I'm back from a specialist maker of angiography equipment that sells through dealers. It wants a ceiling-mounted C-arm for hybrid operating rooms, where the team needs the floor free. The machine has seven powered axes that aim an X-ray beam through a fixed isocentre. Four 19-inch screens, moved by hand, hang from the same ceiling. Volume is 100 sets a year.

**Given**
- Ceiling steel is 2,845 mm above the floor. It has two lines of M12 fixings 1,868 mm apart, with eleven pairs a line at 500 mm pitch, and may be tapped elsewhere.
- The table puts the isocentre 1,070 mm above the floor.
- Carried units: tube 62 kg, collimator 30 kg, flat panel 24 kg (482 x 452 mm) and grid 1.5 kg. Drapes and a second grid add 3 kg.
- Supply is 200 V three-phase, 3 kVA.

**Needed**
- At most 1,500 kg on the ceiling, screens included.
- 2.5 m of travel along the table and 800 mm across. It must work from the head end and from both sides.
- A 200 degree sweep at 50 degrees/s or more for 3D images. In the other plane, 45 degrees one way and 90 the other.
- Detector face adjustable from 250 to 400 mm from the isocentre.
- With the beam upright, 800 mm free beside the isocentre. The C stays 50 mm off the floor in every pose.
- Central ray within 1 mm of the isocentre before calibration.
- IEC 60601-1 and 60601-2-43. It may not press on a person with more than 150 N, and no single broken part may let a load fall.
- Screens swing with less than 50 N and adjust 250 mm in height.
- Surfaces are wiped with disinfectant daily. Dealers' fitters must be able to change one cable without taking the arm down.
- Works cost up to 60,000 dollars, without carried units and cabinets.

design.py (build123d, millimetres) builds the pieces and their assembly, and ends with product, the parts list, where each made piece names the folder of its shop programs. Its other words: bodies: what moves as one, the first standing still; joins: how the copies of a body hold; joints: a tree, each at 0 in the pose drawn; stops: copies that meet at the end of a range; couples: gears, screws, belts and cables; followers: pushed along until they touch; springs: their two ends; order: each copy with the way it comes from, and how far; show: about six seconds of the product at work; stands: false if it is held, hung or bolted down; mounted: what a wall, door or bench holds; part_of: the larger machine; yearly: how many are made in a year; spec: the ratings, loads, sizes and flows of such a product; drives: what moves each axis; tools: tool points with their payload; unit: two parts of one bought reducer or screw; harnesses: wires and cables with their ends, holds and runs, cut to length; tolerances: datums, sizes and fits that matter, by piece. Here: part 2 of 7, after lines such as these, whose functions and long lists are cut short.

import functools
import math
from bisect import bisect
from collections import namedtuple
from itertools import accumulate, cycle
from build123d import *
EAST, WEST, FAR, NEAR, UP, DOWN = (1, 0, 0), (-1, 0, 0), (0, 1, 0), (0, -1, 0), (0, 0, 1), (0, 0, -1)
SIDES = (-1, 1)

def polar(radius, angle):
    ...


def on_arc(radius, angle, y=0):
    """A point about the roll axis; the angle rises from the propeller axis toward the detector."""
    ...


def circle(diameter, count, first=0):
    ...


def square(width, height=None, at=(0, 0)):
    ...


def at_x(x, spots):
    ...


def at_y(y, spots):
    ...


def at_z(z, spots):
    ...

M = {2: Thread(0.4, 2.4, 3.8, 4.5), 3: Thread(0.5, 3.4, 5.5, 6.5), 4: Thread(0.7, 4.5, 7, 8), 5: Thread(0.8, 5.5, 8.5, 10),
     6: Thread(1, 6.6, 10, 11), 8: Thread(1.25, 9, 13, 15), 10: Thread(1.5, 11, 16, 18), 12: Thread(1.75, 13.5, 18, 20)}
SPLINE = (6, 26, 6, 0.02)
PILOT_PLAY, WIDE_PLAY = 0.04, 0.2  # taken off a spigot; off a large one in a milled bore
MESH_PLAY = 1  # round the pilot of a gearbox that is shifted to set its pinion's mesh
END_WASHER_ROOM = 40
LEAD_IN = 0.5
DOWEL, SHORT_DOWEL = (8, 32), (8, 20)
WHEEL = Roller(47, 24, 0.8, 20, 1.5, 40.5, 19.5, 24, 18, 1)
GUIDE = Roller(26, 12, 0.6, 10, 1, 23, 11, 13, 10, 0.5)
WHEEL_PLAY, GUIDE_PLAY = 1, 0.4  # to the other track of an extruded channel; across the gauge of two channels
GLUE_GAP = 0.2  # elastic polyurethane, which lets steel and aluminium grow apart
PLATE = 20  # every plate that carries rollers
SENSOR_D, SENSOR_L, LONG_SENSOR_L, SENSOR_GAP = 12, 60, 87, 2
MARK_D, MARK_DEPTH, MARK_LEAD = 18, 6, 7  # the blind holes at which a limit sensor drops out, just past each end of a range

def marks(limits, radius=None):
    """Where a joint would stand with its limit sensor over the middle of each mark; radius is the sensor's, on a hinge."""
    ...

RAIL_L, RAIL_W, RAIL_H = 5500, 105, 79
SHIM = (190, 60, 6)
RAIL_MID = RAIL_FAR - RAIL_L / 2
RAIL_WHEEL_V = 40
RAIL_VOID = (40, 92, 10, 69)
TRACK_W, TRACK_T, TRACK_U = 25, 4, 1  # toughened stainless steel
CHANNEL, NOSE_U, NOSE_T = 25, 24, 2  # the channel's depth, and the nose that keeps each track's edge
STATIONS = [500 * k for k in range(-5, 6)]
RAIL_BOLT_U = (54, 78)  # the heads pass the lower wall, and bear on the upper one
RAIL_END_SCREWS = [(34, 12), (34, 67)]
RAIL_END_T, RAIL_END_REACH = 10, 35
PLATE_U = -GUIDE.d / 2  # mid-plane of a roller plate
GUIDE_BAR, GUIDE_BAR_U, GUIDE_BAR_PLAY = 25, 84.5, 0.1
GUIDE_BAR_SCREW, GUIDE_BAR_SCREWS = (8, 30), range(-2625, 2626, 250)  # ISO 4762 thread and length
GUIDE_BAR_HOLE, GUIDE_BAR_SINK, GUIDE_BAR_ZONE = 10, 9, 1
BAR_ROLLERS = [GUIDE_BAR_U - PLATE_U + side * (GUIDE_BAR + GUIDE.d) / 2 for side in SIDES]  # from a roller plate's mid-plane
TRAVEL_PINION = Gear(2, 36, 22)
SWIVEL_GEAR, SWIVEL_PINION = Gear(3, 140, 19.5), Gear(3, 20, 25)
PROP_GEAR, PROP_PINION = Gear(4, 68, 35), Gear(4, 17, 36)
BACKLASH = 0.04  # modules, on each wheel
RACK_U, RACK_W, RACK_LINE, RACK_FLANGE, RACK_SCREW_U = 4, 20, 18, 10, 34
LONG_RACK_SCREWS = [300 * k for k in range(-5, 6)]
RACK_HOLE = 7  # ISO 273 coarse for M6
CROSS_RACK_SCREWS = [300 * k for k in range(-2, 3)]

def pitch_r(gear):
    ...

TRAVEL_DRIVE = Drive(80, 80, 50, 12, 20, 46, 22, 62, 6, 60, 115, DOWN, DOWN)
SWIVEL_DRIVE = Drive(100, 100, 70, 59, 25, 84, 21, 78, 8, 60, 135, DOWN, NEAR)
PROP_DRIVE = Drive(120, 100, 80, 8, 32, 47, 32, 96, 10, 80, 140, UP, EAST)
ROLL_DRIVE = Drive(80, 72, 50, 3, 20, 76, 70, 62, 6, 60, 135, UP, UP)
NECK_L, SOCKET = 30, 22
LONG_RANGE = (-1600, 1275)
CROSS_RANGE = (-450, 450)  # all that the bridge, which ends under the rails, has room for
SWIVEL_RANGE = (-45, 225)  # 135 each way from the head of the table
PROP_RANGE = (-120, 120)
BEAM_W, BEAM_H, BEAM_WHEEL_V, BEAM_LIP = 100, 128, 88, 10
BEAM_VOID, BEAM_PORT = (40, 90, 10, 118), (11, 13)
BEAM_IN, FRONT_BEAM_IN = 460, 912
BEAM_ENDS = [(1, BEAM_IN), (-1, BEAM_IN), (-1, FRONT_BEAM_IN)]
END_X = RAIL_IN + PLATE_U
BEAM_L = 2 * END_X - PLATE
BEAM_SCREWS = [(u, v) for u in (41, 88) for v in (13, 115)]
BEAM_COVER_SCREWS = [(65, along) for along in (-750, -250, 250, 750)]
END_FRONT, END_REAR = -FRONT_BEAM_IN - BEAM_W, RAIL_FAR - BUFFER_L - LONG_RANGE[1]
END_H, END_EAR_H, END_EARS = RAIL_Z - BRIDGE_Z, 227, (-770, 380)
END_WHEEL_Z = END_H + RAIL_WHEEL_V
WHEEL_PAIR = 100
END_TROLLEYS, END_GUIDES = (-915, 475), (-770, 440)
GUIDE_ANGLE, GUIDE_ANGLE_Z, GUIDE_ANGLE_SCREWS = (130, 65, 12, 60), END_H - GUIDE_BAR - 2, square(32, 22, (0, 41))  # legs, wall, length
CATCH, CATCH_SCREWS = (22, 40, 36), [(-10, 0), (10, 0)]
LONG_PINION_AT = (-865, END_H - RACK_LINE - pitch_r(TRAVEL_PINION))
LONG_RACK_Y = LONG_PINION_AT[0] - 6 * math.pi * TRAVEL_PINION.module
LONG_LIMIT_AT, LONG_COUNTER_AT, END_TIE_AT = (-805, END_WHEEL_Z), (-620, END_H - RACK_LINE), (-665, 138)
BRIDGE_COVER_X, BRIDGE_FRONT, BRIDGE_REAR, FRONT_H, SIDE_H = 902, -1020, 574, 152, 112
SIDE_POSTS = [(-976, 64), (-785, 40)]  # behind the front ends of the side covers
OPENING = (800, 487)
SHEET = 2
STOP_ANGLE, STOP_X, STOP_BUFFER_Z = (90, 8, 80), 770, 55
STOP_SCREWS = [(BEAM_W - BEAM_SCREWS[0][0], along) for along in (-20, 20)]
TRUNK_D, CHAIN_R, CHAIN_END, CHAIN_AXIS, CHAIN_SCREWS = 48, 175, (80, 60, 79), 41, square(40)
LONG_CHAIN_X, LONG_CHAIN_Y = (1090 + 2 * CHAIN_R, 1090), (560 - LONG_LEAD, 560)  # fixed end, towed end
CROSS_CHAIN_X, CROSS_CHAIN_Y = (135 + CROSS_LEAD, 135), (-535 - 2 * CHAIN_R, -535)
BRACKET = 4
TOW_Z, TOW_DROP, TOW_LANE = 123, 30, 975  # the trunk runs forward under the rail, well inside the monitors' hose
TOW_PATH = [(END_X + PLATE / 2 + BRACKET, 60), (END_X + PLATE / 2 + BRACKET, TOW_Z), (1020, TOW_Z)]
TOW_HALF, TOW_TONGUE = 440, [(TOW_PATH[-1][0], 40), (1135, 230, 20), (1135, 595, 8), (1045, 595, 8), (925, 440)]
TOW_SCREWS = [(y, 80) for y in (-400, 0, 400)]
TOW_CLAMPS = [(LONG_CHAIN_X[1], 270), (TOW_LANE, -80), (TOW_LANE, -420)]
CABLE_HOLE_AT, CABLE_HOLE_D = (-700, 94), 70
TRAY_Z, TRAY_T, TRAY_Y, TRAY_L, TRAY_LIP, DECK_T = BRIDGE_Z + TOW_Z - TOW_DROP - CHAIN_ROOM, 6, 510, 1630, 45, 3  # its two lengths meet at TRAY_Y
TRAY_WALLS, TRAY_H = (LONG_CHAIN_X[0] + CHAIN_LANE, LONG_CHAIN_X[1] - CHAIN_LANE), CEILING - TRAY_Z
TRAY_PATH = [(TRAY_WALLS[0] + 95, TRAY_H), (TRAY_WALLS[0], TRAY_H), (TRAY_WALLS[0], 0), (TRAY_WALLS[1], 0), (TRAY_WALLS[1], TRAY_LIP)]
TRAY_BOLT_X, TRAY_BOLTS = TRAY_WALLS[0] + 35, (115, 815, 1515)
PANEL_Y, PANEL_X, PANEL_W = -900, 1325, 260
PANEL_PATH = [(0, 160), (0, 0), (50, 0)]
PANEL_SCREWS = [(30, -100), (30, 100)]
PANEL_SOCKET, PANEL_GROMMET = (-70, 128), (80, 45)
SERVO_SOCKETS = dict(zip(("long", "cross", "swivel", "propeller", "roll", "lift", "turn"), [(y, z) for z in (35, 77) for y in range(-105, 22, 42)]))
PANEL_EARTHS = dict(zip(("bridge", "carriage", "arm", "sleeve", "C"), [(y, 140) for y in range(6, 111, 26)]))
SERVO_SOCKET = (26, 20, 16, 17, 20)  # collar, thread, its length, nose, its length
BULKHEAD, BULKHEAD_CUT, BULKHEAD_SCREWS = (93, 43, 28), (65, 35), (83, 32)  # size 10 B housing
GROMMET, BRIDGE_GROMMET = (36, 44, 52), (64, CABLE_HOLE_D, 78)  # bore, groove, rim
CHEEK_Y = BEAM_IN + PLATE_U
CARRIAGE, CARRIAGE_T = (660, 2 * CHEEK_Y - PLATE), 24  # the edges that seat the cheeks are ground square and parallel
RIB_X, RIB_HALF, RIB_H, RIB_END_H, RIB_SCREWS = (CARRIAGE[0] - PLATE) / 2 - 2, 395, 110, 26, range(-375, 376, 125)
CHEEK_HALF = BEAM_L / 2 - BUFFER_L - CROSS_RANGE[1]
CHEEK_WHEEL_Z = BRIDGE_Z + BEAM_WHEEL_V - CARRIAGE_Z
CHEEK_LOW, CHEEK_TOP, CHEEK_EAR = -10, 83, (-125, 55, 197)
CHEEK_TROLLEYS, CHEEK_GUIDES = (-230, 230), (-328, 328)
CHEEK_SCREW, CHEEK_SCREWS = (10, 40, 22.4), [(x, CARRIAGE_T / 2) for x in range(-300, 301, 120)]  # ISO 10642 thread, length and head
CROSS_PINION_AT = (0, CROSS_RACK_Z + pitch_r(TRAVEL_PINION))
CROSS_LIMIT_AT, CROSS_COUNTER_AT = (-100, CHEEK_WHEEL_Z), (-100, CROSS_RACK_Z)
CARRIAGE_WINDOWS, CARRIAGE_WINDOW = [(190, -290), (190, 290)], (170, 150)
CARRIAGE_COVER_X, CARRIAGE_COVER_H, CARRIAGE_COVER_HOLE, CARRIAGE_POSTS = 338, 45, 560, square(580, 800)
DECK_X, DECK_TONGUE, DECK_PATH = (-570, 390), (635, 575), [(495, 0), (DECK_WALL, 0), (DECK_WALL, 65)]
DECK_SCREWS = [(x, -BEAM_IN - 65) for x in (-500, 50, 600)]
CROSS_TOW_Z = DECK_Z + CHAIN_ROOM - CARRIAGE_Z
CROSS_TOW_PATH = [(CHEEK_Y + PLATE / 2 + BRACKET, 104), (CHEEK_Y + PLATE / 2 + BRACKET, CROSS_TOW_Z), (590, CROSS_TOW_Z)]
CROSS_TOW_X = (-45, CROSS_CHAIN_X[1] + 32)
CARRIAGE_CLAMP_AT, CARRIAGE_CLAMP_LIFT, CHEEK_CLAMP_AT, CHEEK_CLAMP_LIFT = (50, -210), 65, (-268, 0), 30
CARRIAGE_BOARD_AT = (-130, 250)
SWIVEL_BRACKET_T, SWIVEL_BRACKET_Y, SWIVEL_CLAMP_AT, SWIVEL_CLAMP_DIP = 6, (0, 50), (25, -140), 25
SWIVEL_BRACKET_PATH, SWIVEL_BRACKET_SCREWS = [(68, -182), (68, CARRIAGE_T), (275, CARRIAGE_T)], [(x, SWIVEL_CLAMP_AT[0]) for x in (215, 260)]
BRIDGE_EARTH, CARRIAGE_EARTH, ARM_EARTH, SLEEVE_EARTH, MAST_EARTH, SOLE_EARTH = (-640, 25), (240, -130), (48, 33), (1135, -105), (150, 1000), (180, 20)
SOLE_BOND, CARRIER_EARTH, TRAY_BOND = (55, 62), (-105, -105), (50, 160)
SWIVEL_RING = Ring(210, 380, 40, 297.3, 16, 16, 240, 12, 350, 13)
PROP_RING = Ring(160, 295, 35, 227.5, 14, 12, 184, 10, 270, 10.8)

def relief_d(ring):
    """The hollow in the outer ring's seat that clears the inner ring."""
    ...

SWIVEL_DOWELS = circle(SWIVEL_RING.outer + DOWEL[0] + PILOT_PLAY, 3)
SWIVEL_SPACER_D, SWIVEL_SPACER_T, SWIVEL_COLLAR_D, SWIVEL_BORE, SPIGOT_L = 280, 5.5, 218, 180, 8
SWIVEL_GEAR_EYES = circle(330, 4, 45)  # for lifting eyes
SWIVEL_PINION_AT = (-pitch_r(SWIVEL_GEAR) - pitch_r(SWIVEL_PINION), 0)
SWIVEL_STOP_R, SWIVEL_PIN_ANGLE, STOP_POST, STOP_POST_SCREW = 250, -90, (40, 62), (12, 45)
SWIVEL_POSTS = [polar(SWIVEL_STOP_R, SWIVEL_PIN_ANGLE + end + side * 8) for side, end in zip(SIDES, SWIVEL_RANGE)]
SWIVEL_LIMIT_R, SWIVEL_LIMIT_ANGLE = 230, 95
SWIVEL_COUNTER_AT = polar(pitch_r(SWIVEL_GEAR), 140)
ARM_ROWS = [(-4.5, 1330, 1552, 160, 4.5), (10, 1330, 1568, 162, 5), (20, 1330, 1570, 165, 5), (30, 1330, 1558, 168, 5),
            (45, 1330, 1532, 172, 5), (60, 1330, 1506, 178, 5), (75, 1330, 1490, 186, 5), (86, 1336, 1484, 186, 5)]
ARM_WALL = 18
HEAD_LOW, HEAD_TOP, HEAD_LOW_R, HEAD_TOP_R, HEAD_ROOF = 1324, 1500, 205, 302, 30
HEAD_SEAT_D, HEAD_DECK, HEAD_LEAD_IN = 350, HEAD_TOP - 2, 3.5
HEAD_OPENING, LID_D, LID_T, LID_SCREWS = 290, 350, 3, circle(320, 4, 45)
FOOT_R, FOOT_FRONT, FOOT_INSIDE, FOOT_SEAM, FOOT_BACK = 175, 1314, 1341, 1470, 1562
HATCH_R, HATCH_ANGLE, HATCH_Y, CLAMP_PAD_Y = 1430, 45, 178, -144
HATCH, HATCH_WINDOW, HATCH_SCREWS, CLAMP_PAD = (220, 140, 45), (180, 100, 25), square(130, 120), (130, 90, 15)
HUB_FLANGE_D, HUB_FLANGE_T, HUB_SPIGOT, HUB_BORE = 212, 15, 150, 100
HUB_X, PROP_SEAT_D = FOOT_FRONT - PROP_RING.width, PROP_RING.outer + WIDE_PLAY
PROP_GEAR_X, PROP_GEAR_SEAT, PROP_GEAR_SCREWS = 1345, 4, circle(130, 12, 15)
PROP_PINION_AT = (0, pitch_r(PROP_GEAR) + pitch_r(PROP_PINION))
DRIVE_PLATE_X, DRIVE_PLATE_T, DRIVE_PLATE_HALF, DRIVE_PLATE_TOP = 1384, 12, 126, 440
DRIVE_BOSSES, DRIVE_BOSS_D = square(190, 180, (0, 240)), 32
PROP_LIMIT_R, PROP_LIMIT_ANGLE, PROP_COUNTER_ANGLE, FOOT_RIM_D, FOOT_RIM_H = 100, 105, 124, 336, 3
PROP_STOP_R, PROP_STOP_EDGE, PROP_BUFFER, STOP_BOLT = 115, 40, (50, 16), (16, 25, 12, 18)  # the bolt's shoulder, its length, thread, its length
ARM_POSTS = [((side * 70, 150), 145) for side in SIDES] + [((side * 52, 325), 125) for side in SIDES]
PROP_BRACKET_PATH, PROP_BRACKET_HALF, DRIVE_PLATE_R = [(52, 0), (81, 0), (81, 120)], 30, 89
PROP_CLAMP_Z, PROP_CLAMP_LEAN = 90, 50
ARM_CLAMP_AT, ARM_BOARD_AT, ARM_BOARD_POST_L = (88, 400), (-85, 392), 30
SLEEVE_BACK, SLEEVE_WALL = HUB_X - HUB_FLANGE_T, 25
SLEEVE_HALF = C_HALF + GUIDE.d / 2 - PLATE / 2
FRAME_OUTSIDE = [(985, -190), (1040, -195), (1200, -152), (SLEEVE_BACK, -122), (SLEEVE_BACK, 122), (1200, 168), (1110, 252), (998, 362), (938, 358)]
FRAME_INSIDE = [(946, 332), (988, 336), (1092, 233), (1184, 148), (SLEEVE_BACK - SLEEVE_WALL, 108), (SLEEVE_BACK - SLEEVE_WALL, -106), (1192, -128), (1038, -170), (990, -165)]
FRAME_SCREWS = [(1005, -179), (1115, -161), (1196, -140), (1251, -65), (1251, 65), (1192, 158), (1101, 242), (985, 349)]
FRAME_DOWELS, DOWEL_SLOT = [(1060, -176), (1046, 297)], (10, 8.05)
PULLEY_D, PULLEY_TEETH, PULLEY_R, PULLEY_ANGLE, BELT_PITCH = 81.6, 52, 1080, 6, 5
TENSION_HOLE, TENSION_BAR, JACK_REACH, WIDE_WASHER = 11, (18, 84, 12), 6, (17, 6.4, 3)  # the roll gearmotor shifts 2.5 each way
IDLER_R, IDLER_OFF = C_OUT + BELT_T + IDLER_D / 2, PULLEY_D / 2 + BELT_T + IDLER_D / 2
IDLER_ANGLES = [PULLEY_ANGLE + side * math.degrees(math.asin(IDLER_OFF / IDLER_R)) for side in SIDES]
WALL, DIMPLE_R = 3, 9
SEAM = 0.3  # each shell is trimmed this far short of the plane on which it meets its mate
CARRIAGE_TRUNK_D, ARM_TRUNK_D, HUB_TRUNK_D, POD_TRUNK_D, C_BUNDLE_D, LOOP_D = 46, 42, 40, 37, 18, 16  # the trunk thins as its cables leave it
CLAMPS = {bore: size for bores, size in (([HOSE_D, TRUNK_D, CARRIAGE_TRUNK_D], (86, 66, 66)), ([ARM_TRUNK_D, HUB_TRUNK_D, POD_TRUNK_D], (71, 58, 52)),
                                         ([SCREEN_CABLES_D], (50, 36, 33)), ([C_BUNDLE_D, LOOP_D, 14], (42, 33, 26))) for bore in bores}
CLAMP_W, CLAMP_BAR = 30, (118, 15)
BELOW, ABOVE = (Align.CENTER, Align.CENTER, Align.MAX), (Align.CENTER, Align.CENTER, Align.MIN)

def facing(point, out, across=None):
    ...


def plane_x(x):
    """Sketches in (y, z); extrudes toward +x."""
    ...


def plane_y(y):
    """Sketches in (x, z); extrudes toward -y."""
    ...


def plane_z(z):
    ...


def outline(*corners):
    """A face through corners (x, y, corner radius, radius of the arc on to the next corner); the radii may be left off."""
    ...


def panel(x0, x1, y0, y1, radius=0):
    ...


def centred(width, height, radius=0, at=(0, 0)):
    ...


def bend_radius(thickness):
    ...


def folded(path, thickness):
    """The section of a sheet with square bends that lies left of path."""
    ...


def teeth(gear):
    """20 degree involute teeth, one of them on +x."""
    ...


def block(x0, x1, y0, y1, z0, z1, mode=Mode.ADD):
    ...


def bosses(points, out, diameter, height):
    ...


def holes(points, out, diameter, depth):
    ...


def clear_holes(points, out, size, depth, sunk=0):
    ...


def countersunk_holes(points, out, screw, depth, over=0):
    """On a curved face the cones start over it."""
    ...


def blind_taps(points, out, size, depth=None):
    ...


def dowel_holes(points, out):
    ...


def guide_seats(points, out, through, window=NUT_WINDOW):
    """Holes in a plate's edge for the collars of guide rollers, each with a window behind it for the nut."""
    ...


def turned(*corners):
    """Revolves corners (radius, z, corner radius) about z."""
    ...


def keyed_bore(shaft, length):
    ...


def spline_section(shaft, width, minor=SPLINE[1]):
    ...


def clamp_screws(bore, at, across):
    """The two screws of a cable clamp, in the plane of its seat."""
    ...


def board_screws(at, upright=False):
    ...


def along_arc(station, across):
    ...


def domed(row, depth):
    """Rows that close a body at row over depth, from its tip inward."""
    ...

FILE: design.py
def flowing(rows, along, wall=0, start=0, end=0, draft=3, taper=0, whole=False):
    """A smooth body through rows (station, from, to, half width, fullness), on the far side of y = 0 or whole.
    start and end close it over that depth. With wall, the room inside it, which runs past the seam and past an open end."""
    rows = (domed(rows[0], start) if start else rows[:1]) + rows[1:-1] + (domed(rows[-1], -end)[::-1] if end else rows[-1:])
    steps = [max(*(math.dist(along(a[0], a[i]), along(b[0], b[i])) for i in (1, 2)), abs(b[3] - a[3])) for a, b in zip(rows, rows[1:])]
    run = [0, *accumulate(steps)]
    rates = [[(v - u) / h for u, v in zip(a, b)] for a, b, h in zip(rows, rows[1:], steps)]
    slopes = [rates[0], *([2 * p * q / (p + q) if p * q > 0 else 0 for p, q in zip(a, b)] for a, b in zip(rates, rates[1:])), rates[-1]]
    past_seam = 6 if wall and not whole else 0

    def row_at(s):
        k = min(max(bisect(run, s) - 1, 0), len(steps) - 1)
        t, h = (s - run[k]) / steps[k], steps[k]
        return [(1 + 2 * t) * (1 - t) ** 2 * a + t * (1 - t) ** 2 * h * p + t * t * (3 - 2 * t) * b + t * t * (t - 1) * h * q
                for a, b, p, q in zip(rows[k], rows[k + 1], slopes[k], slopes[k + 1])]

    def onward(s):
        (x0, z0), (x1, z1) = (along(row_at(s)[0] + side * 0.01, 1) for side in SIDES)
        return Vector(x1 - x0, 0, z1 - z0).normalized()

    def lean(s):
        """Gives the closed ends of a half their draft."""
        return 0 if whole else math.tan(math.radians(draft)) * (bool(start) - (bool(start) + bool(end)) * s / run[-1])

    def skin(s, turn):
        if not 0 <= turn <= math.pi:  # past the seam the wall keeps its draft
            seam = 0 if turn < 0 else math.pi
            return skin(s, seam) * 2 - skin(s, 2 * seam - turn)
        station, low, high, wide, n = row_at(s)
        size = (abs(math.cos(turn)) ** n + abs(math.sin(turn)) ** n) ** (1 / n)
        u, v = math.cos(turn) / size, math.sin(turn) / size
        across = ((high - low) / 2 - v * wide * math.tan(math.radians(draft))) * u
        x, z = along(station, (low + high) / 2 + across)
        y = v * (wide - across * math.tan(math.radians(taper)))
        return Vector(x, y, z) + onward(s) * (lean(s) * y)

    def normal(s, turn):
        return (skin(s + 0.5, turn) - skin(s - 0.5, turn)).cross(skin(s, turn + 0.01) - skin(s, turn - 0.01)).normalized()

    def section(k):
        s = run[-1] * k / count
        under = min(past_seam / row_at(s)[3], 0.4)
        points = []
        for j in range(25):
            turn = -under + (math.pi + 2 * under) * j / 24
            point = skin(s, turn) + normal(s, turn) * (wall * inward)
            if j in (0, 24):
                point = Vector(point.X, -past_seam, point.Z)
            off = (point - skin(s, 0)).dot(onward(s)) - lean(s) * point.Y
            if wall and ((start and k == 0) or (end and k == count)):
                point += onward(s) * ((-wall if k else wall) - off)
            elif not 0 <= k <= count:
                way = skin(s + 0.5, turn) - skin(s - 0.5, turn)
                way = Vector(way.X, way.Y * (0 < j < 24), way.Z)
                slant = math.copysign(0.035, k)
                point -= way * ((off + slant * point.Y) / (way.dot(onward(s)) + (slant - lean(s)) * way.Y))
            points.append(point)
        halves = [points, [Vector(p.X, -p.Y, p.Z) for p in points]] if whole else [points]
        edges = [Edge.make_spline(half, parameters=list(range(25))) for half in halves]
        return Wire(edges if whole else [*edges, Edge.make_line(points[-1], points[0])])

    inward = -math.copysign(1, normal(run[-1] / 2, math.pi / 2).Y)
    count = min(max(round(run[-1] / 18), 20), 60)
    return Solid.make_loft([section(k) for k in range(-bool(wall and not start), count + 1 + bool(wall and not end))])


def blend(body, radius):
    """Rounds the creases at which the curved faces of a half shell meet."""
    curved = body.faces().filter_by(GeomType.PLANE, reverse=True)
    creases = [edge for k, a in enumerate(curved) for b in curved[:k] for edge in a.edges()
               if any(edge.is_same(other) for other in b.edges()) and a.normal_at(edge @ 0.5).dot(b.normal_at(edge @ 0.5)) < 0.99]
    fillet(creases, radius)


def trim_seam():
    split(bisect_by=plane_y(SEAM), keep=Keep.BOTTOM)


def dimples(points, out, wall=0, radius=DIMPLE_R):
    """Formed wells in which the cover screws lie; with wall, their backs."""
    with Locations(*[facing(Vector(point) - Vector(out) * wall, out) for point in points]):
        Cone(radius + 0.41 * wall, radius + 0.41 * wall + 35, 35, align=ABOVE, mode=Mode.SUBTRACT)


# ---------------------------------------------------------------- rails

def channel(wheel_v):
    half = (WHEEL.d + WHEEL_PLAY) / 2 + TRACK_T + GLUE_GAP
    return wheel_v - half, wheel_v + half


def channel_corners(wheel_v):
    """From the upper lip round to the lower one."""
    (low, high), slot, back = channel(wheel_v), TRACK_T + 2 * GLUE_GAP, TRACK_U + TRACK_W
    half = [(0, 0), (back, 0), (back, slot), (NOSE_U, slot), (NOSE_U, slot + NOSE_T), (CHANNEL, slot + 2 * NOSE_T)]
    return [(u, high - v) for u, v in half] + [(u, low + v) for u, v in half[::-1]]


def rail_section():
    return outline((0, 0, 1), (RAIL_W, 0, 4), (RAIL_W, RAIL_H, 1), (0, RAIL_H, 1), *channel_corners(RAIL_WHEEL_V)) - panel(*RAIL_VOID, 3)


def rail_bolts():
    return [(u, station) for station in STATIONS for u in RAIL_BOLT_U]


def make_rail():
    with BuildPart() as rail:
        extrude(Plane.XZ * rail_section(), RAIL_L / 2, both=True)
        clear_holes(at_z(0, rail_bolts()), DOWN, 12, RAIL_H, RAIL_VOID[2])
        for side in SIDES:
            blind_taps(at_y(side * RAIL_L / 2, RAIL_END_SCREWS), (0, side, 0), 8)
    return rail.part


def guide_bar_screws(z):
    return [(GUIDE_BAR_U, along, z) for along in GUIDE_BAR_SCREWS]


def make_guide_bar():
    with BuildPart() as bar:
        with Locations((GUIDE_BAR_U, 0, 0)):
            Box(GUIDE_BAR, RAIL_L, GUIDE_BAR, align=BELOW)
        holes(guide_bar_screws(-GUIDE_BAR), DOWN, GUIDE_BAR_HOLE, GUIDE_BAR)
        holes(guide_bar_screws(-GUIDE_BAR), DOWN, M[GUIDE_BAR_SCREW[0]].sink, GUIDE_BAR_SINK)
    return bar.part


def make_drive_rail():
    with BuildPart() as rail:
        add(make_rail())
        blind_taps([(RACK_SCREW_U, RAIL_MID - LONG_RACK_Y + along, 0) for along in LONG_RACK_SCREWS], DOWN, 6)
        holes([(CHANNEL, RAIL_MID - LONG_LIMIT_AT[0] - end, RAIL_WHEEL_V) for end in marks(LONG_RANGE)], WEST, MARK_D, MARK_DEPTH)
        holes(guide_bar_screws(0), DOWN, 8, RAIL_VOID[2])
    return rail.part


def make_track(length):
    with BuildPart() as track:
        block(0, TRACK_W, -length / 2, length / 2, 0, TRACK_T)
    return track.part


def make_rail_track():
    return make_track(RAIL_L)


def make_beam_track():
    return make_track(BEAM_L)


def make_rail_shim():
    with BuildPart() as shim:
        extrude(centred(*SHIM[:2], 8, (sum(RAIL_BOLT_U) / 2, 0)), SHIM[2])
        clear_holes([(u, 0, 0) for u in RAIL_BOLT_U], DOWN, 12, SHIM[2])
    return shim.part


def make_rail_end():
    with BuildPart() as plate:
        extrude(plane_y(RAIL_END_T / 2) * panel(-RAIL_END_REACH, RAIL_W, 0, RAIL_H, 5), RAIL_END_T)
        clear_holes(at_y(RAIL_END_T / 2, RAIL_END_SCREWS), FAR, 8, RAIL_END_T)
        holes([(PLATE_U, RAIL_END_T / 2, RAIL_WHEEL_V)], FAR, 8, RAIL_END_T)
    return plate.part


def make_stop_angle():
    leg, wall, length = STOP_ANGLE
    with BuildPart() as angle:
        extrude(Plane.XZ * outline((0, 0), (leg, 0), (leg, wall), (wall, wall), (wall, leg), (0, leg)), length / 2, both=True)
        clear_holes(at_z(0, STOP_SCREWS), DOWN, 10, wall)
        holes([(0, 0, STOP_BUFFER_Z)], WEST, 8, wall)
    return angle.part


def make_rack(length, screws):
    """Flanged rack, teeth up, with a gap at its middle."""
    module, slope = TRAVEL_PINION.module, math.tan(math.radians(20))
    pitch, tip, root = math.pi * module, RACK_LINE + module, RACK_LINE - 1.25 * module
    gap = lambda v: pitch / 4 + BACKLASH * module / 2 + (v - RACK_LINE) * slope
    count = int(length / 2 / pitch - 0.5)
    flanks = [(k * pitch + side * gap(v), v) for k in range(count, -count - 1, -1) for side, v in ((1, tip), (1, root), (-1, root), (-1, tip))]
    with BuildPart() as rack:
        block(RACK_U + RACK_W, RACK_U + 2 * RACK_W, -length / 2, length / 2, 0, RACK_FLANGE)
        holes([(RACK_SCREW_U, along, 0) for along in screws], DOWN, RACK_HOLE, RACK_FLANGE)
        extrude(plane_x(RACK_U) * Face(Wire.make_polygon([(-length / 2, 0), (length / 2, 0), (length / 2, tip), *flanks, (-length / 2, tip)])), RACK_W)
    return rack.part


def panel_screws():
    return [(PANEL_X - across, PANEL_Y + along) for along, across in PANEL_SCREWS]


def tray_bolts(side):
    return [(TRAY_BOLT_X, TRAY_Y + side * along) for along in TRAY_BOLTS]


def tray_bond(side):
    return TRAY_WALLS[0], TRAY_Y + side * TRAY_BOND[0], TRAY_BOND[1]


def chain_screws(x, y):
    return [(x + u, y + v) for u, v in CHAIN_SCREWS]


def tray_length(side):
    with BuildPart() as tray:
        extrude(plane_y(TRAY_Y + side * SEAM) * folded(TRAY_PATH, TRAY_T), TRAY_L, (0, side, 0))
        clear_holes(at_z(TRAY_H, tray_bolts(side)), UP, 10, TRAY_T)
        holes([tray_bond(side)], WEST, 6, TRAY_T)
    return tray.part


def make_hose_tray():
    with BuildPart() as tray:
        add(tray_length(-1))
        clear_holes(at_z(0, chain_screws(LONG_CHAIN_X[0], LONG_CHAIN_Y[0]) + panel_screws()), UP, 6, TRAY_T)
    return tray.part


def make_tray_extension():
    return tray_length(1)


def make_socket_panel():
    with BuildPart() as plate:
        extrude(Plane.XZ * folded(PANEL_PATH, DECK_T), PANEL_W / 2, both=True)
        clear_holes(at_z(0, PANEL_SCREWS), DOWN, 6, DECK_T)
        extrude(plane_x(0) * centred(*BULKHEAD_CUT, 2, PANEL_SOCKET), DECK_T, mode=Mode.SUBTRACT)
        clear_holes(at_x(0, square(*BULKHEAD_SCREWS, PANEL_SOCKET)), WEST, 4, DECK_T)
        holes(at_x(0, SERVO_SOCKETS.values()), WEST, SERVO_SOCKET[1] + 0.5, DECK_T)
        holes(at_x(0, [PANEL_GROMMET]), WEST, GROMMET[1], DECK_T)
        extrude(plane_x(0) * centred(PANEL_W, GROMMET[0] - 2, at=(PANEL_GROMMET[0] + PANEL_W / 2, PANEL_GROMMET[1])), DECK_T, mode=Mode.SUBTRACT)
        clear_holes(at_x(0, PANEL_EARTHS.values()), WEST, 6, DECK_T)
    return plate.part


# ---------------------------------------------------------------- bridge

def beam_section():
    lip = channel(BEAM_WHEEL_V)[0] - BEAM_LIP
    (u0, u1, v0, v1), (du, dv) = BEAM_VOID, BEAM_PORT
    void = [(u0 + du, v0), (u1 - du, v0), (u1 - du, v0 + dv), (u1, v0 + dv), (u1, v1 - dv), (u1 - du, v1 - dv),
            (u1 - du, v1), (u0 + du, v1), (u0 + du, v1 - dv), (u0, v1 - dv), (u0, v0 + dv), (u0 + du, v0 + dv)]
    return outline((CHANNEL, 0, 2), (BEAM_W, 0, 2), (BEAM_W, BEAM_H, 2), (0, BEAM_H, 1), *channel_corners(BEAM_WHEEL_V),
                   (0, lip, 1), (CHANNEL, lip, 4)) - outline(*[(*corner, 4) for corner in void])


def make_bridge_beam():
    with BuildPart() as beam:
        extrude(Plane.XZ * beam_section(), BEAM_L / 2, both=True)
        for side in SIDES:
            blind_taps(at_y(side * BEAM_L / 2, BEAM_SCREWS), (0, side, 0), 10)
            blind_taps([(BEAM_W - back, side * STOP_X + along, BEAM_H) for back, along in STOP_SCREWS], UP, 10, 15)
        blind_taps([(RACK_SCREW_U, along, BEAM_H) for along in CROSS_RACK_SCREWS], UP, 6)
        holes(at_z(0, BEAM_COVER_SCREWS), DOWN, 5, BEAM_VOID[2])
        holes([(-y - BEAM_IN, x, BEAM_H) for x, y in DECK_SCREWS], UP, 5, BEAM_H - BEAM_VOID[3])
        holes([(CHANNEL, -CROSS_LIMIT_AT[0] - end, BEAM_WHEEL_V) for end in marks(CROSS_RANGE)], WEST, MARK_D, MARK_DEPTH)
    return beam.part


def wheel_spots(trolleys, z):
    return [(middle + side * WHEEL_PAIR / 2, z) for middle in trolleys for side in SIDES]


def catch_spots(trolleys, z):
    return [(middle + along, z + up) for middle in trolleys for along, up in CATCH_SCREWS]


def beam_spots(beams):
    return [(side * (start + u), v) for side, start in beams for u, v in BEAM_SCREWS]


def make_bridge_end():
    face = PLATE / 2
    with BuildPart() as end:
        extrude(plane_x(-face) * outline((END_FRONT, 0, 5), (END_REAR, 0, 5), (END_REAR, END_EAR_H, 8), (END_EARS[1], END_EAR_H, 12), (END_EARS[1], END_H, 4),
                                         (END_EARS[0], END_H, 4), (END_EARS[0], END_EAR_H, 12), (END_FRONT, END_EAR_H, 8)), PLATE)
        holes(at_x(face, wheel_spots(END_TROLLEYS, END_WHEEL_Z)), EAST, WHEEL.collar, PLATE)
        holes([(face, middle + y, GUIDE_ANGLE_Z - z) for middle in END_GUIDES for y, z in GUIDE_ANGLE_SCREWS], EAST, 8, PLATE)
        holes(at_x(face, [BRIDGE_EARTH]), EAST, 6, PLATE)
        clear_holes(at_x(face, catch_spots(END_TROLLEYS, END_WHEEL_Z)), EAST, 8, PLATE)
        clear_holes(at_x(face, beam_spots(BEAM_ENDS)), EAST, 10, PLATE)
        holes(at_x(face, [LONG_PINION_AT]), EAST, TRAVEL_DRIVE.pilot + MESH_PLAY, PLATE)
        clear_holes(at_x(face, square(TRAVEL_DRIVE.square, at=LONG_PINION_AT)), EAST, TRAVEL_DRIVE.bolt, PLATE)
        holes(at_x(face, [CABLE_HOLE_AT]), EAST, CABLE_HOLE_D, PLATE)
        holes(at_x(face, SIDE_POSTS), EAST, 5, PLATE)
        holes(at_x(face, [LONG_LIMIT_AT, LONG_COUNTER_AT]), EAST, SENSOR_D, PLATE)
        holes(at_x(face, TOW_SCREWS + [(side * CHEEK_Y, BEAM_WHEEL_V) for side in SIDES]), EAST, 8, PLATE)
        blind_taps([(0, y, 0) for _, y in SIDE_SCREWS], DOWN, 5)
    return end.part


def guide_angle_rollers():
    return [(x - PLATE / 2, 0, 0) for x in BAR_ROLLERS]


def make_guide_angle():
    """Reaches from the bridge's end under the rack, and carries a roller on each side of the guide bar."""
    reach, leg, wall, length = GUIDE_ANGLE
    with BuildPart() as angle:
        extrude(Plane.XZ * outline((0, 0), (reach, 0), (reach, wall), (wall, wall), (wall, leg), (0, leg)), length / 2, both=True)
        clear_holes(at_x(0, GUIDE_ANGLE_SCREWS), WEST, 8, wall)
        holes(guide_angle_rollers(), DOWN, GUIDE.collar, wall)
    return angle.part


def make_catch():
    """Reaches into the channel between two wheels, and holds the load if one breaks."""
    with BuildPart() as catch:
        Box(CATCH[1], CATCH[2], CATCH[0], align=ABOVE)
        holes(at_z(0, CATCH_SCREWS), DOWN, 8, CATCH[0])
    return catch.part


def make_pinion(gear, drive, splined=False):
    """Where its teeth are wider than its hub is long, the end washer lies sunk."""
    with BuildPart() as pinion:
        extrude(teeth(gear), gear.width)
        if splined:
            extrude(spline_section(drive.shaft, SPLINE[2]), gear.width, UP, mode=Mode.SUBTRACT)
            Cone(SPLINE[1] / 2 + LEAD_IN, SPLINE[1] / 2, LEAD_IN, align=ABOVE, mode=Mode.SUBTRACT)
        else:
            keyed_bore(drive.shaft, gear.width)
        if gear.width > drive.hub:
            holes([(0, 0, gear.width)], UP, END_WASHER_ROOM, gear.width - drive.hub)
    return pinion.part


def make_travel_pinion():
    return make_pinion(TRAVEL_PINION, TRAVEL_DRIVE)


FRONT_PATH = [(OPENING[1], -SHEET), (-BRIDGE_FRONT, -SHEET), (-BRIDGE_FRONT, FRONT_H)]
REAR_PATH = [(OPENING[1], -SHEET), (BRIDGE_REAR, -SHEET), (BRIDGE_REAR, SIDE_H)]
SIDE_PATH = [(OPENING[0], -SHEET), (BRIDGE_COVER_X, -SHEET), (BRIDGE_COVER_X, SIDE_H)]
SIDE_SCREWS = [(END_X, y) for y in (-420, -140, 140, 420)]
COVER_HALF = BRIDGE_COVER_X - SHEET - 0.5


def cover_screws(*beams):
    return [(start + u, along) for start in beams for u, along in BEAM_COVER_SCREWS]


def make_front_cover():
    with BuildPart() as cover:
        extrude(Plane.XZ * folded(FRONT_PATH, SHEET), COVER_HALF, both=True)
        for side in SIDES:  # the rack passes here
            extrude(plane_x(-BRIDGE_FRONT) * centred(80, 2 * (FRONT_H - SIDE_H), 5, (side * COVER_HALF, FRONT_H)), -SHEET, mode=Mode.SUBTRACT)
        clear_holes(at_z(0, cover_screws(BEAM_IN, FRONT_BEAM_IN)), UP, 5, SHEET)
    return cover.part


def make_rear_cover():
    with BuildPart() as cover:
        extrude(Plane.XZ * folded(REAR_PATH, SHEET), COVER_HALF, both=True)
        clear_holes(at_z(0, cover_screws(BEAM_IN)), UP, 5, SHEET)
    return cover.part


def make_side_cover(side):
    ends = sorted(side * y for y in (BRIDGE_FRONT, BRIDGE_REAR))
    with BuildPart() as cover:
        extrude(Plane.XZ * folded(SIDE_PATH, SHEET), OPENING[1] - 0.5, both=True)
        extrude(plane_x(BRIDGE_COVER_X) * panel(*ends, bend_radius(SHEET) + 1, SIDE_H, 2), -SHEET)
        clear_holes(at_z(0, SIDE_SCREWS), UP, 5, SHEET)
        clear_holes([(BRIDGE_COVER_X, side * y, z) for y, z in SIDE_POSTS], EAST, 5, SHEET)
    return cover.part


def make_left_cover():
    return make_side_cover(-1)


def make_right_cover():
    with BuildPart() as cover:
        add(make_side_cover(1))
        extrude(plane_x(BRIDGE_COVER_X) * centred(110, 140, 30, (CABLE_HOLE_AT[0] + 10, SIDE_H)), -SHEET, mode=Mode.SUBTRACT)
    return cover.part


def make_tow_bracket():
    with BuildPart() as bracket:
        extrude(Plane.XZ * folded(TOW_PATH, BRACKET), TOW_HALF, both=True)
        extrude(plane_z(TOW_Z) * outline(*TOW_TONGUE), BRACKET)
        clear_holes(at_x(TOW_PATH[0][0], TOW_SCREWS), EAST, 8, BRACKET)
        clear_holes(at_z(TOW_Z, chain_screws(LONG_CHAIN_X[1], LONG_CHAIN_Y[1])), DOWN, 6, BRACKET)
        for spot in TOW_CLAMPS:
            clear_holes(at_z(TOW_Z, clamp_screws(TRUNK_D, spot, (1, 0))), DOWN, 6, BRACKET)
    return bracket.part


def turned_in(spots):
    """Spots of the bridge as seen from a sheet whose section runs toward the front."""
    return [(-y, x) for x, y in spots]


def make_hose_deck():
    with BuildPart() as deck:
        extrude(plane_y(DECK_X[1]) * folded(DECK_PATH, DECK_T), DECK_X[1] - DECK_X[0])
        extrude(panel(DECK_PATH[0][0], DECK_TONGUE[1], 0, DECK_TONGUE[0], 5), DECK_T)
        clear_holes(at_z(0, turned_in(DECK_SCREWS)), DOWN, 5, DECK_T)
        clear_holes(at_z(0, turned_in(chain_screws(CROSS_CHAIN_X[0], CROSS_CHAIN_Y[0]))), DOWN, 6, DECK_T)
    return deck.part


# ---------------------------------------------------------------- carriage and swivel

def rib_screws():
    return [(side * RIB_X, y) for side in SIDES for y in RIB_SCREWS]


def make_carriage_plate():
    with BuildPart() as plate:
        extrude(centred(*CARRIAGE), CARRIAGE_T)
        holes([(0, 0, 0)], DOWN, relief_d(SWIVEL_RING), CARRIAGE_T)
        for spot in CARRIAGE_WINDOWS:
            extrude(centred(*CARRIAGE_WINDOW, 25, spot), CARRIAGE_T, mode=Mode.SUBTRACT)
        holes(at_z(0, circle(SWIVEL_RING.outer_circle, SWIVEL_RING.count)), DOWN, SWIVEL_RING.thread, CARRIAGE_T)
        holes(at_z(0, SWIVEL_DOWELS), DOWN, DOWEL[0], CARRIAGE_T)
        holes(at_z(0, [SWIVEL_PINION_AT]), DOWN, SWIVEL_DRIVE.pilot + MESH_PLAY, CARRIAGE_T)
        clear_holes(at_z(0, square(SWIVEL_DRIVE.square, at=SWIVEL_PINION_AT)), DOWN, SWIVEL_DRIVE.bolt, CARRIAGE_T)
        clear_holes(at_z(0, SWIVEL_POSTS), DOWN, STOP_POST_SCREW[0], CARRIAGE_T)
        clear_holes(at_z(0, rib_screws()), DOWN, 10, CARRIAGE_T)
        holes(at_z(0, [polar(SWIVEL_LIMIT_R, SWIVEL_LIMIT_ANGLE), SWIVEL_COUNTER_AT]), DOWN, SENSOR_D, CARRIAGE_T)
        holes(at_z(0, CARRIAGE_POSTS), DOWN, 5, CARRIAGE_T)
        holes(at_z(0, SWIVEL_BRACKET_SCREWS), DOWN, 8, CARRIAGE_T)
        holes(at_z(0, [*clamp_screws(CARRIAGE_TRUNK_D, CARRIAGE_CLAMP_AT, (1, 0)), CARRIAGE_EARTH]), DOWN, 6, CARRIAGE_T)
        blind_taps(at_z(CARRIAGE_T, board_screws(CARRIAGE_BOARD_AT)), UP, 3)
        for side in SIDES:
            blind_taps(at_y(side * CARRIAGE[1] / 2, CHEEK_SCREWS), (0, side, 0), 10)
    return plate.part


def make_carriage_rib():
    """Stiffens a free edge of the carriage plate against the arm's tilting moment."""
    half = [(RIB_HALF, 0, 2), (RIB_HALF, RIB_END_H, 8), (RIB_HALF / 2, RIB_H, 40)]
    with BuildPart() as rib:
        extrude(plane_x(-PLATE / 2) * outline(*half, *[(-y, z, radius) for y, z, radius in half[::-1]]), PLATE)
        blind_taps([(0, y, 0) for y in RIB_SCREWS], DOWN, 10, 20)
    return rib.part


def cheek_clamp_screws():
    return at_z(CHEEK_TOP, clamp_screws(CARRIAGE_TRUNK_D, CHEEK_CLAMP_AT, (1, 0)))


def make_carriage_cheek():
    face, (ear0, ear1, ear_top) = PLATE / 2, CHEEK_EAR
    with BuildPart() as cheek:
        extrude(plane_y(face) * outline((-CHEEK_HALF, CHEEK_LOW, 5), (CHEEK_HALF, CHEEK_LOW, 5), (CHEEK_HALF, CHEEK_TOP, 3), (ear1, CHEEK_TOP, 12), (ear1, ear_top, 12),
                                        (ear0, ear_top, 12), (ear0, CHEEK_TOP, 12), (-CHEEK_HALF, CHEEK_TOP, 3)), PLATE)
        holes(at_y(face, wheel_spots(CHEEK_TROLLEYS, CHEEK_WHEEL_Z)), FAR, WHEEL.collar, PLATE)
        guide_seats([(x, 0, CHEEK_TOP) for x in CHEEK_GUIDES], UP, FAR)
        clear_holes(at_y(face, catch_spots(CHEEK_TROLLEYS, CHEEK_WHEEL_Z)), FAR, 8, PLATE)
        countersunk_holes(at_y(face, CHEEK_SCREWS), FAR, CHEEK_SCREW, PLATE)
        holes(at_y(face, [CROSS_PINION_AT]), FAR, TRAVEL_DRIVE.pilot + MESH_PLAY, PLATE)
        clear_holes(at_y(face, square(TRAVEL_DRIVE.square, at=CROSS_PINION_AT)), FAR, TRAVEL_DRIVE.bolt, PLATE)
        holes(at_y(face, [CROSS_LIMIT_AT, CROSS_COUNTER_AT]), FAR, SENSOR_D, PLATE)
        blind_taps(cheek_clamp_screws(), UP, 6)
    return cheek.part


CARRIAGE_PATH = [(-CARRIAGE_COVER_X, CARRIAGE_COVER_H), (-CARRIAGE_COVER_X, 0), (CARRIAGE_COVER_X, 0), (CARRIAGE_COVER_X, CARRIAGE_COVER_H)]

def make_carriage_cover():
    with BuildPart() as cover:
        extrude(Plane.XZ * folded(CARRIAGE_PATH, SHEET), CARRIAGE[1] / 2 - 2, both=True)
        extrude(centred(2 * (CARRIAGE_COVER_X - SHEET - bend_radius(SHEET) - 1), 2 * OPENING[1] - 10, 5), SHEET)
        holes([(0, 0, 0)], DOWN, CARRIAGE_COVER_HOLE, SHEET)
        clear_holes(at_z(0, CARRIAGE_POSTS), DOWN, 5, SHEET)
    return cover.part


def cross_tow_screws():
    return [(side * TRAVEL_DRIVE.square / 2, CROSS_PINION_AT[1] - TRAVEL_DRIVE.square / 2) for side in SIDES]


def make_cross_tow():
    with BuildPart() as bracket:
        extrude(plane_y(CROSS_TOW_X[1]) * folded(CROSS_TOW_PATH, BRACKET), CROSS_TOW_X[1] - CROSS_TOW_X[0])
        clear_holes(at_x(CROSS_TOW_PATH[0][0], cross_tow_screws()), EAST, 6, BRACKET)
        clear_holes(at_z(CROSS_TOW_Z, turned_in(chain_screws(CROSS_CHAIN_X[1], CROSS_CHAIN_Y[1]))), DOWN, 6, BRACKET)
    return bracket.part


def make_swivel_bracket():
    with BuildPart() as bracket:
        extrude(plane_y(SWIVEL_BRACKET_Y[1]) * folded(SWIVEL_BRACKET_PATH, SWIVEL_BRACKET_T), SWIVEL_BRACKET_Y[1] - SWIVEL_BRACKET_Y[0], NEAR)
        clear_holes(at_z(CARRIAGE_T, SWIVEL_BRACKET_SCREWS), DOWN, 8, SWIVEL_BRACKET_T)
        holes(at_x(SWIVEL_BRACKET_PATH[0][0], clamp_screws(ARM_TRUNK_D, SWIVEL_CLAMP_AT, polar(1, 90 - SWIVEL_CLAMP_DIP))), EAST, 6, SWIVEL_BRACKET_T)
    return bracket.part


def swivel_hub_profile():
    bore, low, high = SWIVEL_BORE / 2, -SWIVEL_GEAR.width - SPIGOT_L, SWIVEL_SPACER_T + SPIGOT_L
    spigot, seat = (SWIVEL_RING.bore - WIDE_PLAY) / 2, (SWIVEL_RING.bore - PILOT_PLAY) / 2
    collar = [(spigot, 0), (SWIVEL_COLLAR_D / 2, 0), (SWIVEL_COLLAR_D / 2, SWIVEL_SPACER_T - 0.1), (seat, SWIVEL_SPACER_T - 0.1)]
    return [(bore + 4, low), (spigot - 1, low), (spigot, low + 1), *collar, (seat, high - 1), (seat - 1, high), (bore + 4, high), (bore, high - 4), (bore, low + 4)]


def make_swivel_hub():
    """Centres arm, gear and bearing on each other, and leads the cables through them."""
    with BuildPart() as hub:
        turned(*swivel_hub_profile())
    return hub.part


def make_swivel_spacer():
    with BuildPart() as spacer:
        Cylinder(SWIVEL_SPACER_D / 2, SWIVEL_SPACER_T, align=ABOVE)
        Hole(SWIVEL_COLLAR_D / 2 + 0.5)
        clear_holes(at_z(0, circle(SWIVEL_RING.inner_circle, SWIVEL_RING.count)), DOWN, SWIVEL_RING.thread, SWIVEL_SPACER_T)
    return spacer.part


def make_swivel_gear():
    with BuildPart() as gear:
        extrude(teeth(SWIVEL_GEAR), SWIVEL_GEAR.width)
        holes([(0, 0, 0)], DOWN, SWIVEL_RING.bore, SWIVEL_GEAR.width)
        chamfer(gear.edges().filter_by(GeomType.CIRCLE).sort_by(Axis.Z)[-1], 1)
        clear_holes(at_z(0, circle(SWIVEL_RING.inner_circle, SWIVEL_RING.count)), DOWN, SWIVEL_RING.thread, SWIVEL_GEAR.width)
        holes(at_z(0, SWIVEL_GEAR_EYES), DOWN, 8, SWIVEL_GEAR.width)
    return gear.part


def make_swivel_pinion():
    return make_pinion(SWIVEL_PINION, SWIVEL_DRIVE)


def make_stop_post():
    with BuildPart() as post:
        Cylinder(STOP_POST[0] / 2, STOP_POST[1], align=BELOW)
        blind_taps([(0, 0, 0)], UP, STOP_POST_SCREW[0])
    return post.part


# ---------------------------------------------------------------- support arm and propeller

@functools.cache
def arm_body(wall=0):
    """The arm with the barrel at its foot; with wall, the room inside."""
    front = FOOT_INSIDE if wall else FOOT_FRONT
    radius = lambda x: FOOT_R - wall - (x - FOOT_FRONT) * math.tan(math.radians(3))
    with BuildPart() as body:
        add(flowing(ARM_ROWS, along_arc, wall, start=4.5, draft=1.5, taper=3, whole=True))
        revolve(Rot(-90, 0, 0) * outline((front, 0), (FOOT_BACK - wall, 0), (FOOT_BACK - wall, radius(FOOT_BACK - wall), 62 - wall), (front, radius(front), 6)), Axis.X)
    return body.part


def head_section(wall=0):
    flare = (HEAD_TOP_R - HEAD_LOW_R) / (HEAD_TOP - HEAD_LOW)
    low, top = HEAD_LOW + wall, HEAD_TOP - HEAD_ROOF if wall else HEAD_DECK
    radius = lambda z: HEAD_LOW_R + (z - HEAD_LOW) * flare - wall * math.hypot(1, flare)
    return outline((0, low), (radius(low), low, 40 - wall), (radius(top), top, 6 if wall else 0), (0, top))


def at_hatch(y):
    """In the middle of the hatch: x down the arm, z toward the far side."""
    return facing(on_arc(HATCH_R, HATCH_ANGLE, y), FAR, on_arc(1, HATCH_ANGLE - 90))


def arm_outside():
    with BuildPart() as body:
        add(arm_body())
        extrude(at_hatch(HATCH_Y) * centred(*HATCH), 1.5 * ARM_WALL, NEAR, taper=-5)
        revolve(Rot(90, 180, 0) * head_section(), Axis.Z)
        split(bisect_by=plane_x(FOOT_SEAM), keep=Keep.BOTTOM)
    return body.part


def arm_room(boss_top=DRIVE_PLATE_X):
    with BuildPart() as room:
        add(arm_body(ARM_WALL))
        revolve(Rot(90, 180, 0) * head_section(ARM_WALL), Axis.Z)
        holes(at_x(boss_top, DRIVE_BOSSES), EAST, DRIVE_BOSS_D, 100)
        extrude(at_hatch(CLAMP_PAD_Y) * centred(*CLAMP_PAD), -ARM_WALL, mode=Mode.SUBTRACT)
        extrude(at_hatch(0) * centred(*HATCH_WINDOW), HATCH_Y + 1)
    return room.part


def head_lead_in(stock=0):
    with BuildPart() as cone:
        with Locations((0, 0, HEAD_TOP - HEAD_LEAD_IN - stock)):
            Cone(SWIVEL_RING.bore / 2 - stock, SWIVEL_RING.bore / 2 + 10, 10 + stock, align=ABOVE)
    return cone.part


def make_support_arm():
    swivel_bolts = circle(SWIVEL_RING.inner_circle, SWIVEL_RING.count)
    with BuildPart() as arm:
        add(arm_outside())
        add(arm_room(), mode=Mode.SUBTRACT)
        holes([(0, 0, HEAD_LOW)], UP, LID_D + 2, ARM_WALL)
        holes([(0, 0, HEAD_LOW)], DOWN, HEAD_OPENING, 2 * ARM_WALL)
        holes(at_z(HEAD_LOW, LID_SCREWS), DOWN, 5, ARM_WALL)
        bosses([(0, 0, HEAD_DECK)], UP, HEAD_SEAT_D, HEAD_TOP - HEAD_DECK)
        holes([(0, 0, HEAD_TOP)], UP, SWIVEL_RING.bore, HEAD_ROOF)
        add(head_lead_in(), mode=Mode.SUBTRACT)
        clear_holes(at_z(HEAD_TOP - HEAD_ROOF, swivel_bolts), DOWN, SWIVEL_RING.thread, HEAD_ROOF, 2)
        blind_taps(at_z(HEAD_DECK, [polar(SWIVEL_STOP_R, SWIVEL_PIN_ANGLE)]), UP, 12, 19)
        holes(at_z(HEAD_DECK, [polar(SWIVEL_LIMIT_R, SWIVEL_LIMIT_ANGLE - end) for end in marks(SWIVEL_RANGE, SWIVEL_LIMIT_R)]), UP, MARK_D, MARK_DEPTH)
        bosses([(FOOT_FRONT, 0, 0)], WEST, FOOT_RIM_D, FOOT_RIM_H)  # centres the propeller bearing
        holes([(FOOT_FRONT, 0, 0)], EAST, PROP_SEAT_D, FOOT_RIM_H)
        holes([(FOOT_FRONT, 0, 0)], WEST, relief_d(PROP_RING), FOOT_INSIDE - FOOT_FRONT)
        holes(at_x(FOOT_FRONT, circle(PROP_RING.outer_circle, PROP_RING.count)), WEST, PROP_RING.thread, FOOT_INSIDE - FOOT_FRONT)
        blind_taps(at_x(DRIVE_PLATE_X, DRIVE_BOSSES), EAST, 10)
        blind_taps(carried(at_hatch(HATCH_Y), HATCH_SCREWS), FAR, 5, 10)
        blind_taps(carried(at_hatch(CLAMP_PAD_Y), [*clamp_screws(ARM_TRUNK_D, (0, 0), (0, 1)), ARM_EARTH]), FAR, 6, 13)
    return arm.part


def make_arm_hatch():
    with BuildPart() as hatch:
        extrude(centred(*HATCH), LID_T)
        clear_holes(at_z(0, HATCH_SCREWS), DOWN, 5, LID_T)
    return hatch.part


def make_swivel_lid():
    with BuildPart() as lid:
        Cylinder(LID_D / 2, LID_T, align=BELOW)
        clear_holes(at_z(0, LID_SCREWS), UP, 5, LID_T)
    return lid.part


def arm_cover_screws():
    return [(DRIVE_PLATE_X + DRIVE_PLATE_T + length + WALL, *spot) for spot, length in ARM_POSTS]


def arm_cover_body(wall=0):
    with BuildPart() as body:
        add(arm_body(wall))
        split(bisect_by=plane_x(FOOT_SEAM + SEAM - 2 * wall), keep=Keep.TOP)
        dimples(arm_cover_screws(), EAST, wall)
    return body.part


def make_arm_cover():
    with BuildPart() as cover:
        add(arm_cover_body())
        add(arm_cover_body(WALL), mode=Mode.SUBTRACT)
        clear_holes(arm_cover_screws(), EAST, 5, WALL)
    return cover.part


HUB_TAIL, HUB_NOSE = PROP_GEAR_X + PROP_GEAR_SEAT - HUB_X, SLEEVE_BACK - SPIGOT_L
CLAMP_BAR_SCREWS = [(side * (CLAMP_BAR[0] / 2 - 7), -(CLAMPS[HUB_TRUNK_D][1] + CLAMP_BAR[1]) / 2) for side in SIDES]


def propeller_hub_profile():
    bore, seat, spigot, nose = HUB_BORE / 2, (PROP_RING.bore - PILOT_PLAY) / 2, (HUB_SPIGOT - WIDE_PLAY) / 2, -HUB_FLANGE_T - SPIGOT_L
    return [(bore + 5, nose), (spigot - 1, nose), (spigot, nose + 1), (spigot, -HUB_FLANGE_T), (HUB_FLANGE_D / 2, -HUB_FLANGE_T), (HUB_FLANGE_D / 2, 0),
            (seat, 0), (seat, HUB_TAIL - 1), (seat - 1, HUB_TAIL), (bore, HUB_TAIL), (bore, nose + 5)]


def make_propeller_hub():
    with BuildPart() as hub:
        turned(*propeller_hub_profile())
        clear_holes(at_z(0, circle(PROP_RING.inner_circle, PROP_RING.count)), UP, PROP_RING.thread, HUB_FLANGE_T)
        blind_taps(at_z(HUB_TAIL, PROP_GEAR_SCREWS), UP, 10)
        blind_taps(at_z(HUB_NOSE - HUB_X, CLAMP_BAR_SCREWS), DOWN, 6)
    return hub.part


def make_clamp_bar():
    """Holds the trunk's clamp in the mouth of the hub, where its branches leave it."""
    with BuildPart() as bar:
        Box(CLAMP_W, *CLAMP_BAR, align=BELOW)
        holes(at_z(0, clamp_screws(HUB_TRUNK_D, (0, 0), (0, 1))), UP, 6, CLAMP_BAR[1])
        clear_holes([(CLAMP_W / 2, y, -CLAMP_BAR[1] / 2) for y, _ in CLAMP_BAR_SCREWS], EAST, 6, CLAMP_W)
    return bar.part


def make_propeller_gear():
    width = PROP_GEAR.width
    with BuildPart() as gear:
        extrude(teeth(PROP_GEAR), width)
        holes([(0, 0, 0)], DOWN, HUB_BORE, width)
        chamfer(gear.edges().filter_by(GeomType.CIRCLE).sort_by(Axis.Z)[-1], 4)
        holes([(0, 0, 0)], DOWN, PROP_RING.bore, PROP_GEAR_SEAT)
        clear_holes(at_z(width, PROP_GEAR_SCREWS), UP, 10, width)
        holes([(0, -PROP_STOP_R, width)], UP, STOP_BOLT[2], width)
        holes([(0, -PROP_STOP_R, width)], UP, STOP_BOLT[0], STOP_BOLT[1] - PROP_BUFFER[1])
        holes(at_z(width, [polar(PROP_LIMIT_R, PROP_LIMIT_ANGLE - end) for end in marks(PROP_RANGE, PROP_LIMIT_R)]), UP, MARK_D, MARK_DEPTH)
    return gear.part


def prop_bracket_screws():
    return [PROP_GEAR_SCREWS[0], PROP_GEAR_SCREWS[-1]]


def make_propeller_bracket():
    with BuildPart() as bracket:
        extrude(Plane.XZ * folded(PROP_BRACKET_PATH, BRACKET), PROP_BRACKET_HALF, both=True)
        clear_holes(at_z(0, prop_bracket_screws()), DOWN, 10, BRACKET)
        holes(at_x(PROP_BRACKET_PATH[1][0], clamp_screws(HUB_TRUNK_D, (0, PROP_CLAMP_Z), polar(1, 180 - PROP_CLAMP_LEAN))), EAST, 6, BRACKET)
    return bracket.part


def make_propeller_pinion():
    return make_pinion(PROP_PINION, PROP_DRIVE, splined=True)


def prop_sensor_spots():
    return [polar(PROP_LIMIT_R, PROP_LIMIT_ANGLE), polar(pitch_r(PROP_GEAR), PROP_COUNTER_ANGLE)]


def make_drive_plate():
    """Carries the propeller gearmotor; its two lower edges meet the buffer."""
    half, (y, z) = DRIVE_PLATE_HALF, polar(DRIVE_PLATE_R, 90 - PROP_STOP_EDGE)
    with BuildPart() as plate:
        extrude(outline((-y, z, 0, DRIVE_PLATE_R), (y, z), (half, half * z / y, 5), (half, DRIVE_PLATE_TOP, 8), (SOCKET, DRIVE_PLATE_TOP, 5), (SOCKET, 360, 8),
                        (-SOCKET, 360, 8), (-SOCKET, DRIVE_PLATE_TOP, 5), (-half, DRIVE_PLATE_TOP, 8), (-half, half * z / y, 5)), DRIVE_PLATE_T)
        holes(at_z(0, [PROP_PINION_AT]), DOWN, PROP_DRIVE.pilot, DRIVE_PLATE_T)
        clear_holes(at_z(0, square(PROP_DRIVE.square, at=PROP_PINION_AT)), DOWN, PROP_DRIVE.bolt, DRIVE_PLATE_T, 7)
        clear_holes(at_z(0, DRIVE_BOSSES), DOWN, 10, DRIVE_PLATE_T)
        holes(at_z(0, prop_sensor_spots()), DOWN, SENSOR_D, DRIVE_PLATE_T)
        holes(at_z(0, clamp_screws(14, ARM_CLAMP_AT, (1, 0))), DOWN, 6, DRIVE_PLATE_T)
        holes(at_z(0, [spot for spot, _ in ARM_POSTS]), DOWN, 5, DRIVE_PLATE_T)
        holes(at_z(0, board_screws(ARM_BOARD_AT, True)), DOWN, 3, DRIVE_PLATE_T)
    return plate.part


# ---------------------------------------------------------------- sleeve

def frame_section():
    tips = (FRAME_OUTSIDE[0], FRAME_OUTSIDE[-1], FRAME_INSIDE[0], FRAME_INSIDE[-1])
    return outline(*[(x + 1.5 * (x == SLEEVE_BACK), z, 6 if (x, z) in tips else 12) for x, z in FRAME_OUTSIDE + FRAME_INSIDE])


def frame_body(half=SLEEVE_HALF):
    """As cast: each wall thickens toward the parting at y = 0."""
    with BuildPart() as body:
        extrude(Plane.XZ * Face(frame_section().outer_wire().offset_2d(3)), half, taper=1.2)
        mirror(about=Plane.XZ)
    return body.part


def make_sleeve_frame():
    with BuildPart() as frame:
        add(frame_body())
        split(bisect_by=plane_x(SLEEVE_BACK), keep=Keep.BOTTOM)
        holes([(SLEEVE_BACK, 0, 0)], EAST, HUB_SPIGOT, SLEEVE_WALL + 5)
        with Locations(facing((SLEEVE_BACK, 0, 0), WEST)):
            Cone(HUB_SPIGOT / 2 + 1, HUB_SPIGOT / 2, 1, align=ABOVE, mode=Mode.SUBTRACT)
        clear_holes(at_x(SLEEVE_BACK - SLEEVE_WALL - 5, circle(PROP_RING.inner_circle, PROP_RING.count)), WEST, PROP_RING.thread, SLEEVE_WALL + 5, 5)
        for side in SIDES:
            blind_taps(at_y(side * SLEEVE_HALF, FRAME_SCREWS), (0, side, 0), 10)
            dowel_holes(at_y(side * SLEEVE_HALF, FRAME_DOWELS), (0, side, 0))
    return frame.part


def roll_drive_screws():
    return square(ROLL_DRIVE.square, at=polar(PULLEY_R, PULLEY_ANGLE))


TENSION_BAR_AT = (roll_drive_screws()[0][0], polar(PULLEY_R, PULLEY_ANGLE)[1])
JACK_STOP_AT = (TENSION_BAR_AT[0] - TENSION_BAR[0] / 2 - JACK_REACH - M[10].head / 2, TENSION_BAR_AT[1])


def make_tension_bar():
    """Lies under two of the roll gearmotor's screws. Its jack screw bears on a screw's head, and draws the pulley into the belt."""
    width, length, thickness = TENSION_BAR
    with BuildPart() as bar:
        Box(width, thickness, length)
        clear_holes([(0, thickness / 2, side * ROLL_DRIVE.square / 2) for side in SIDES], FAR, 6, thickness)
        holes([(width / 2, 0, 0)], EAST, 6, width)
    return bar.part


def idler_spots():
    return [polar(IDLER_R, angle) for angle in IDLER_ANGLES]


def stop_seat(stop):
    return Rot(0, -stop.angle, 0) * Pos(stop.radius, 0, 0)


def dowel_slot():
    """Takes the frame's upper dowel, and points at the lower one."""
    lower, upper = map(Vector, FRAME_DOWELS)
    with BuildSketch(plane_y(-PLATE / 2)) as slot:
        with Locations(upper):
            SlotOverall(*DOWEL_SLOT, rotation=Vector(EAST).get_angle(upper - lower))
    return slot.sketch.face()
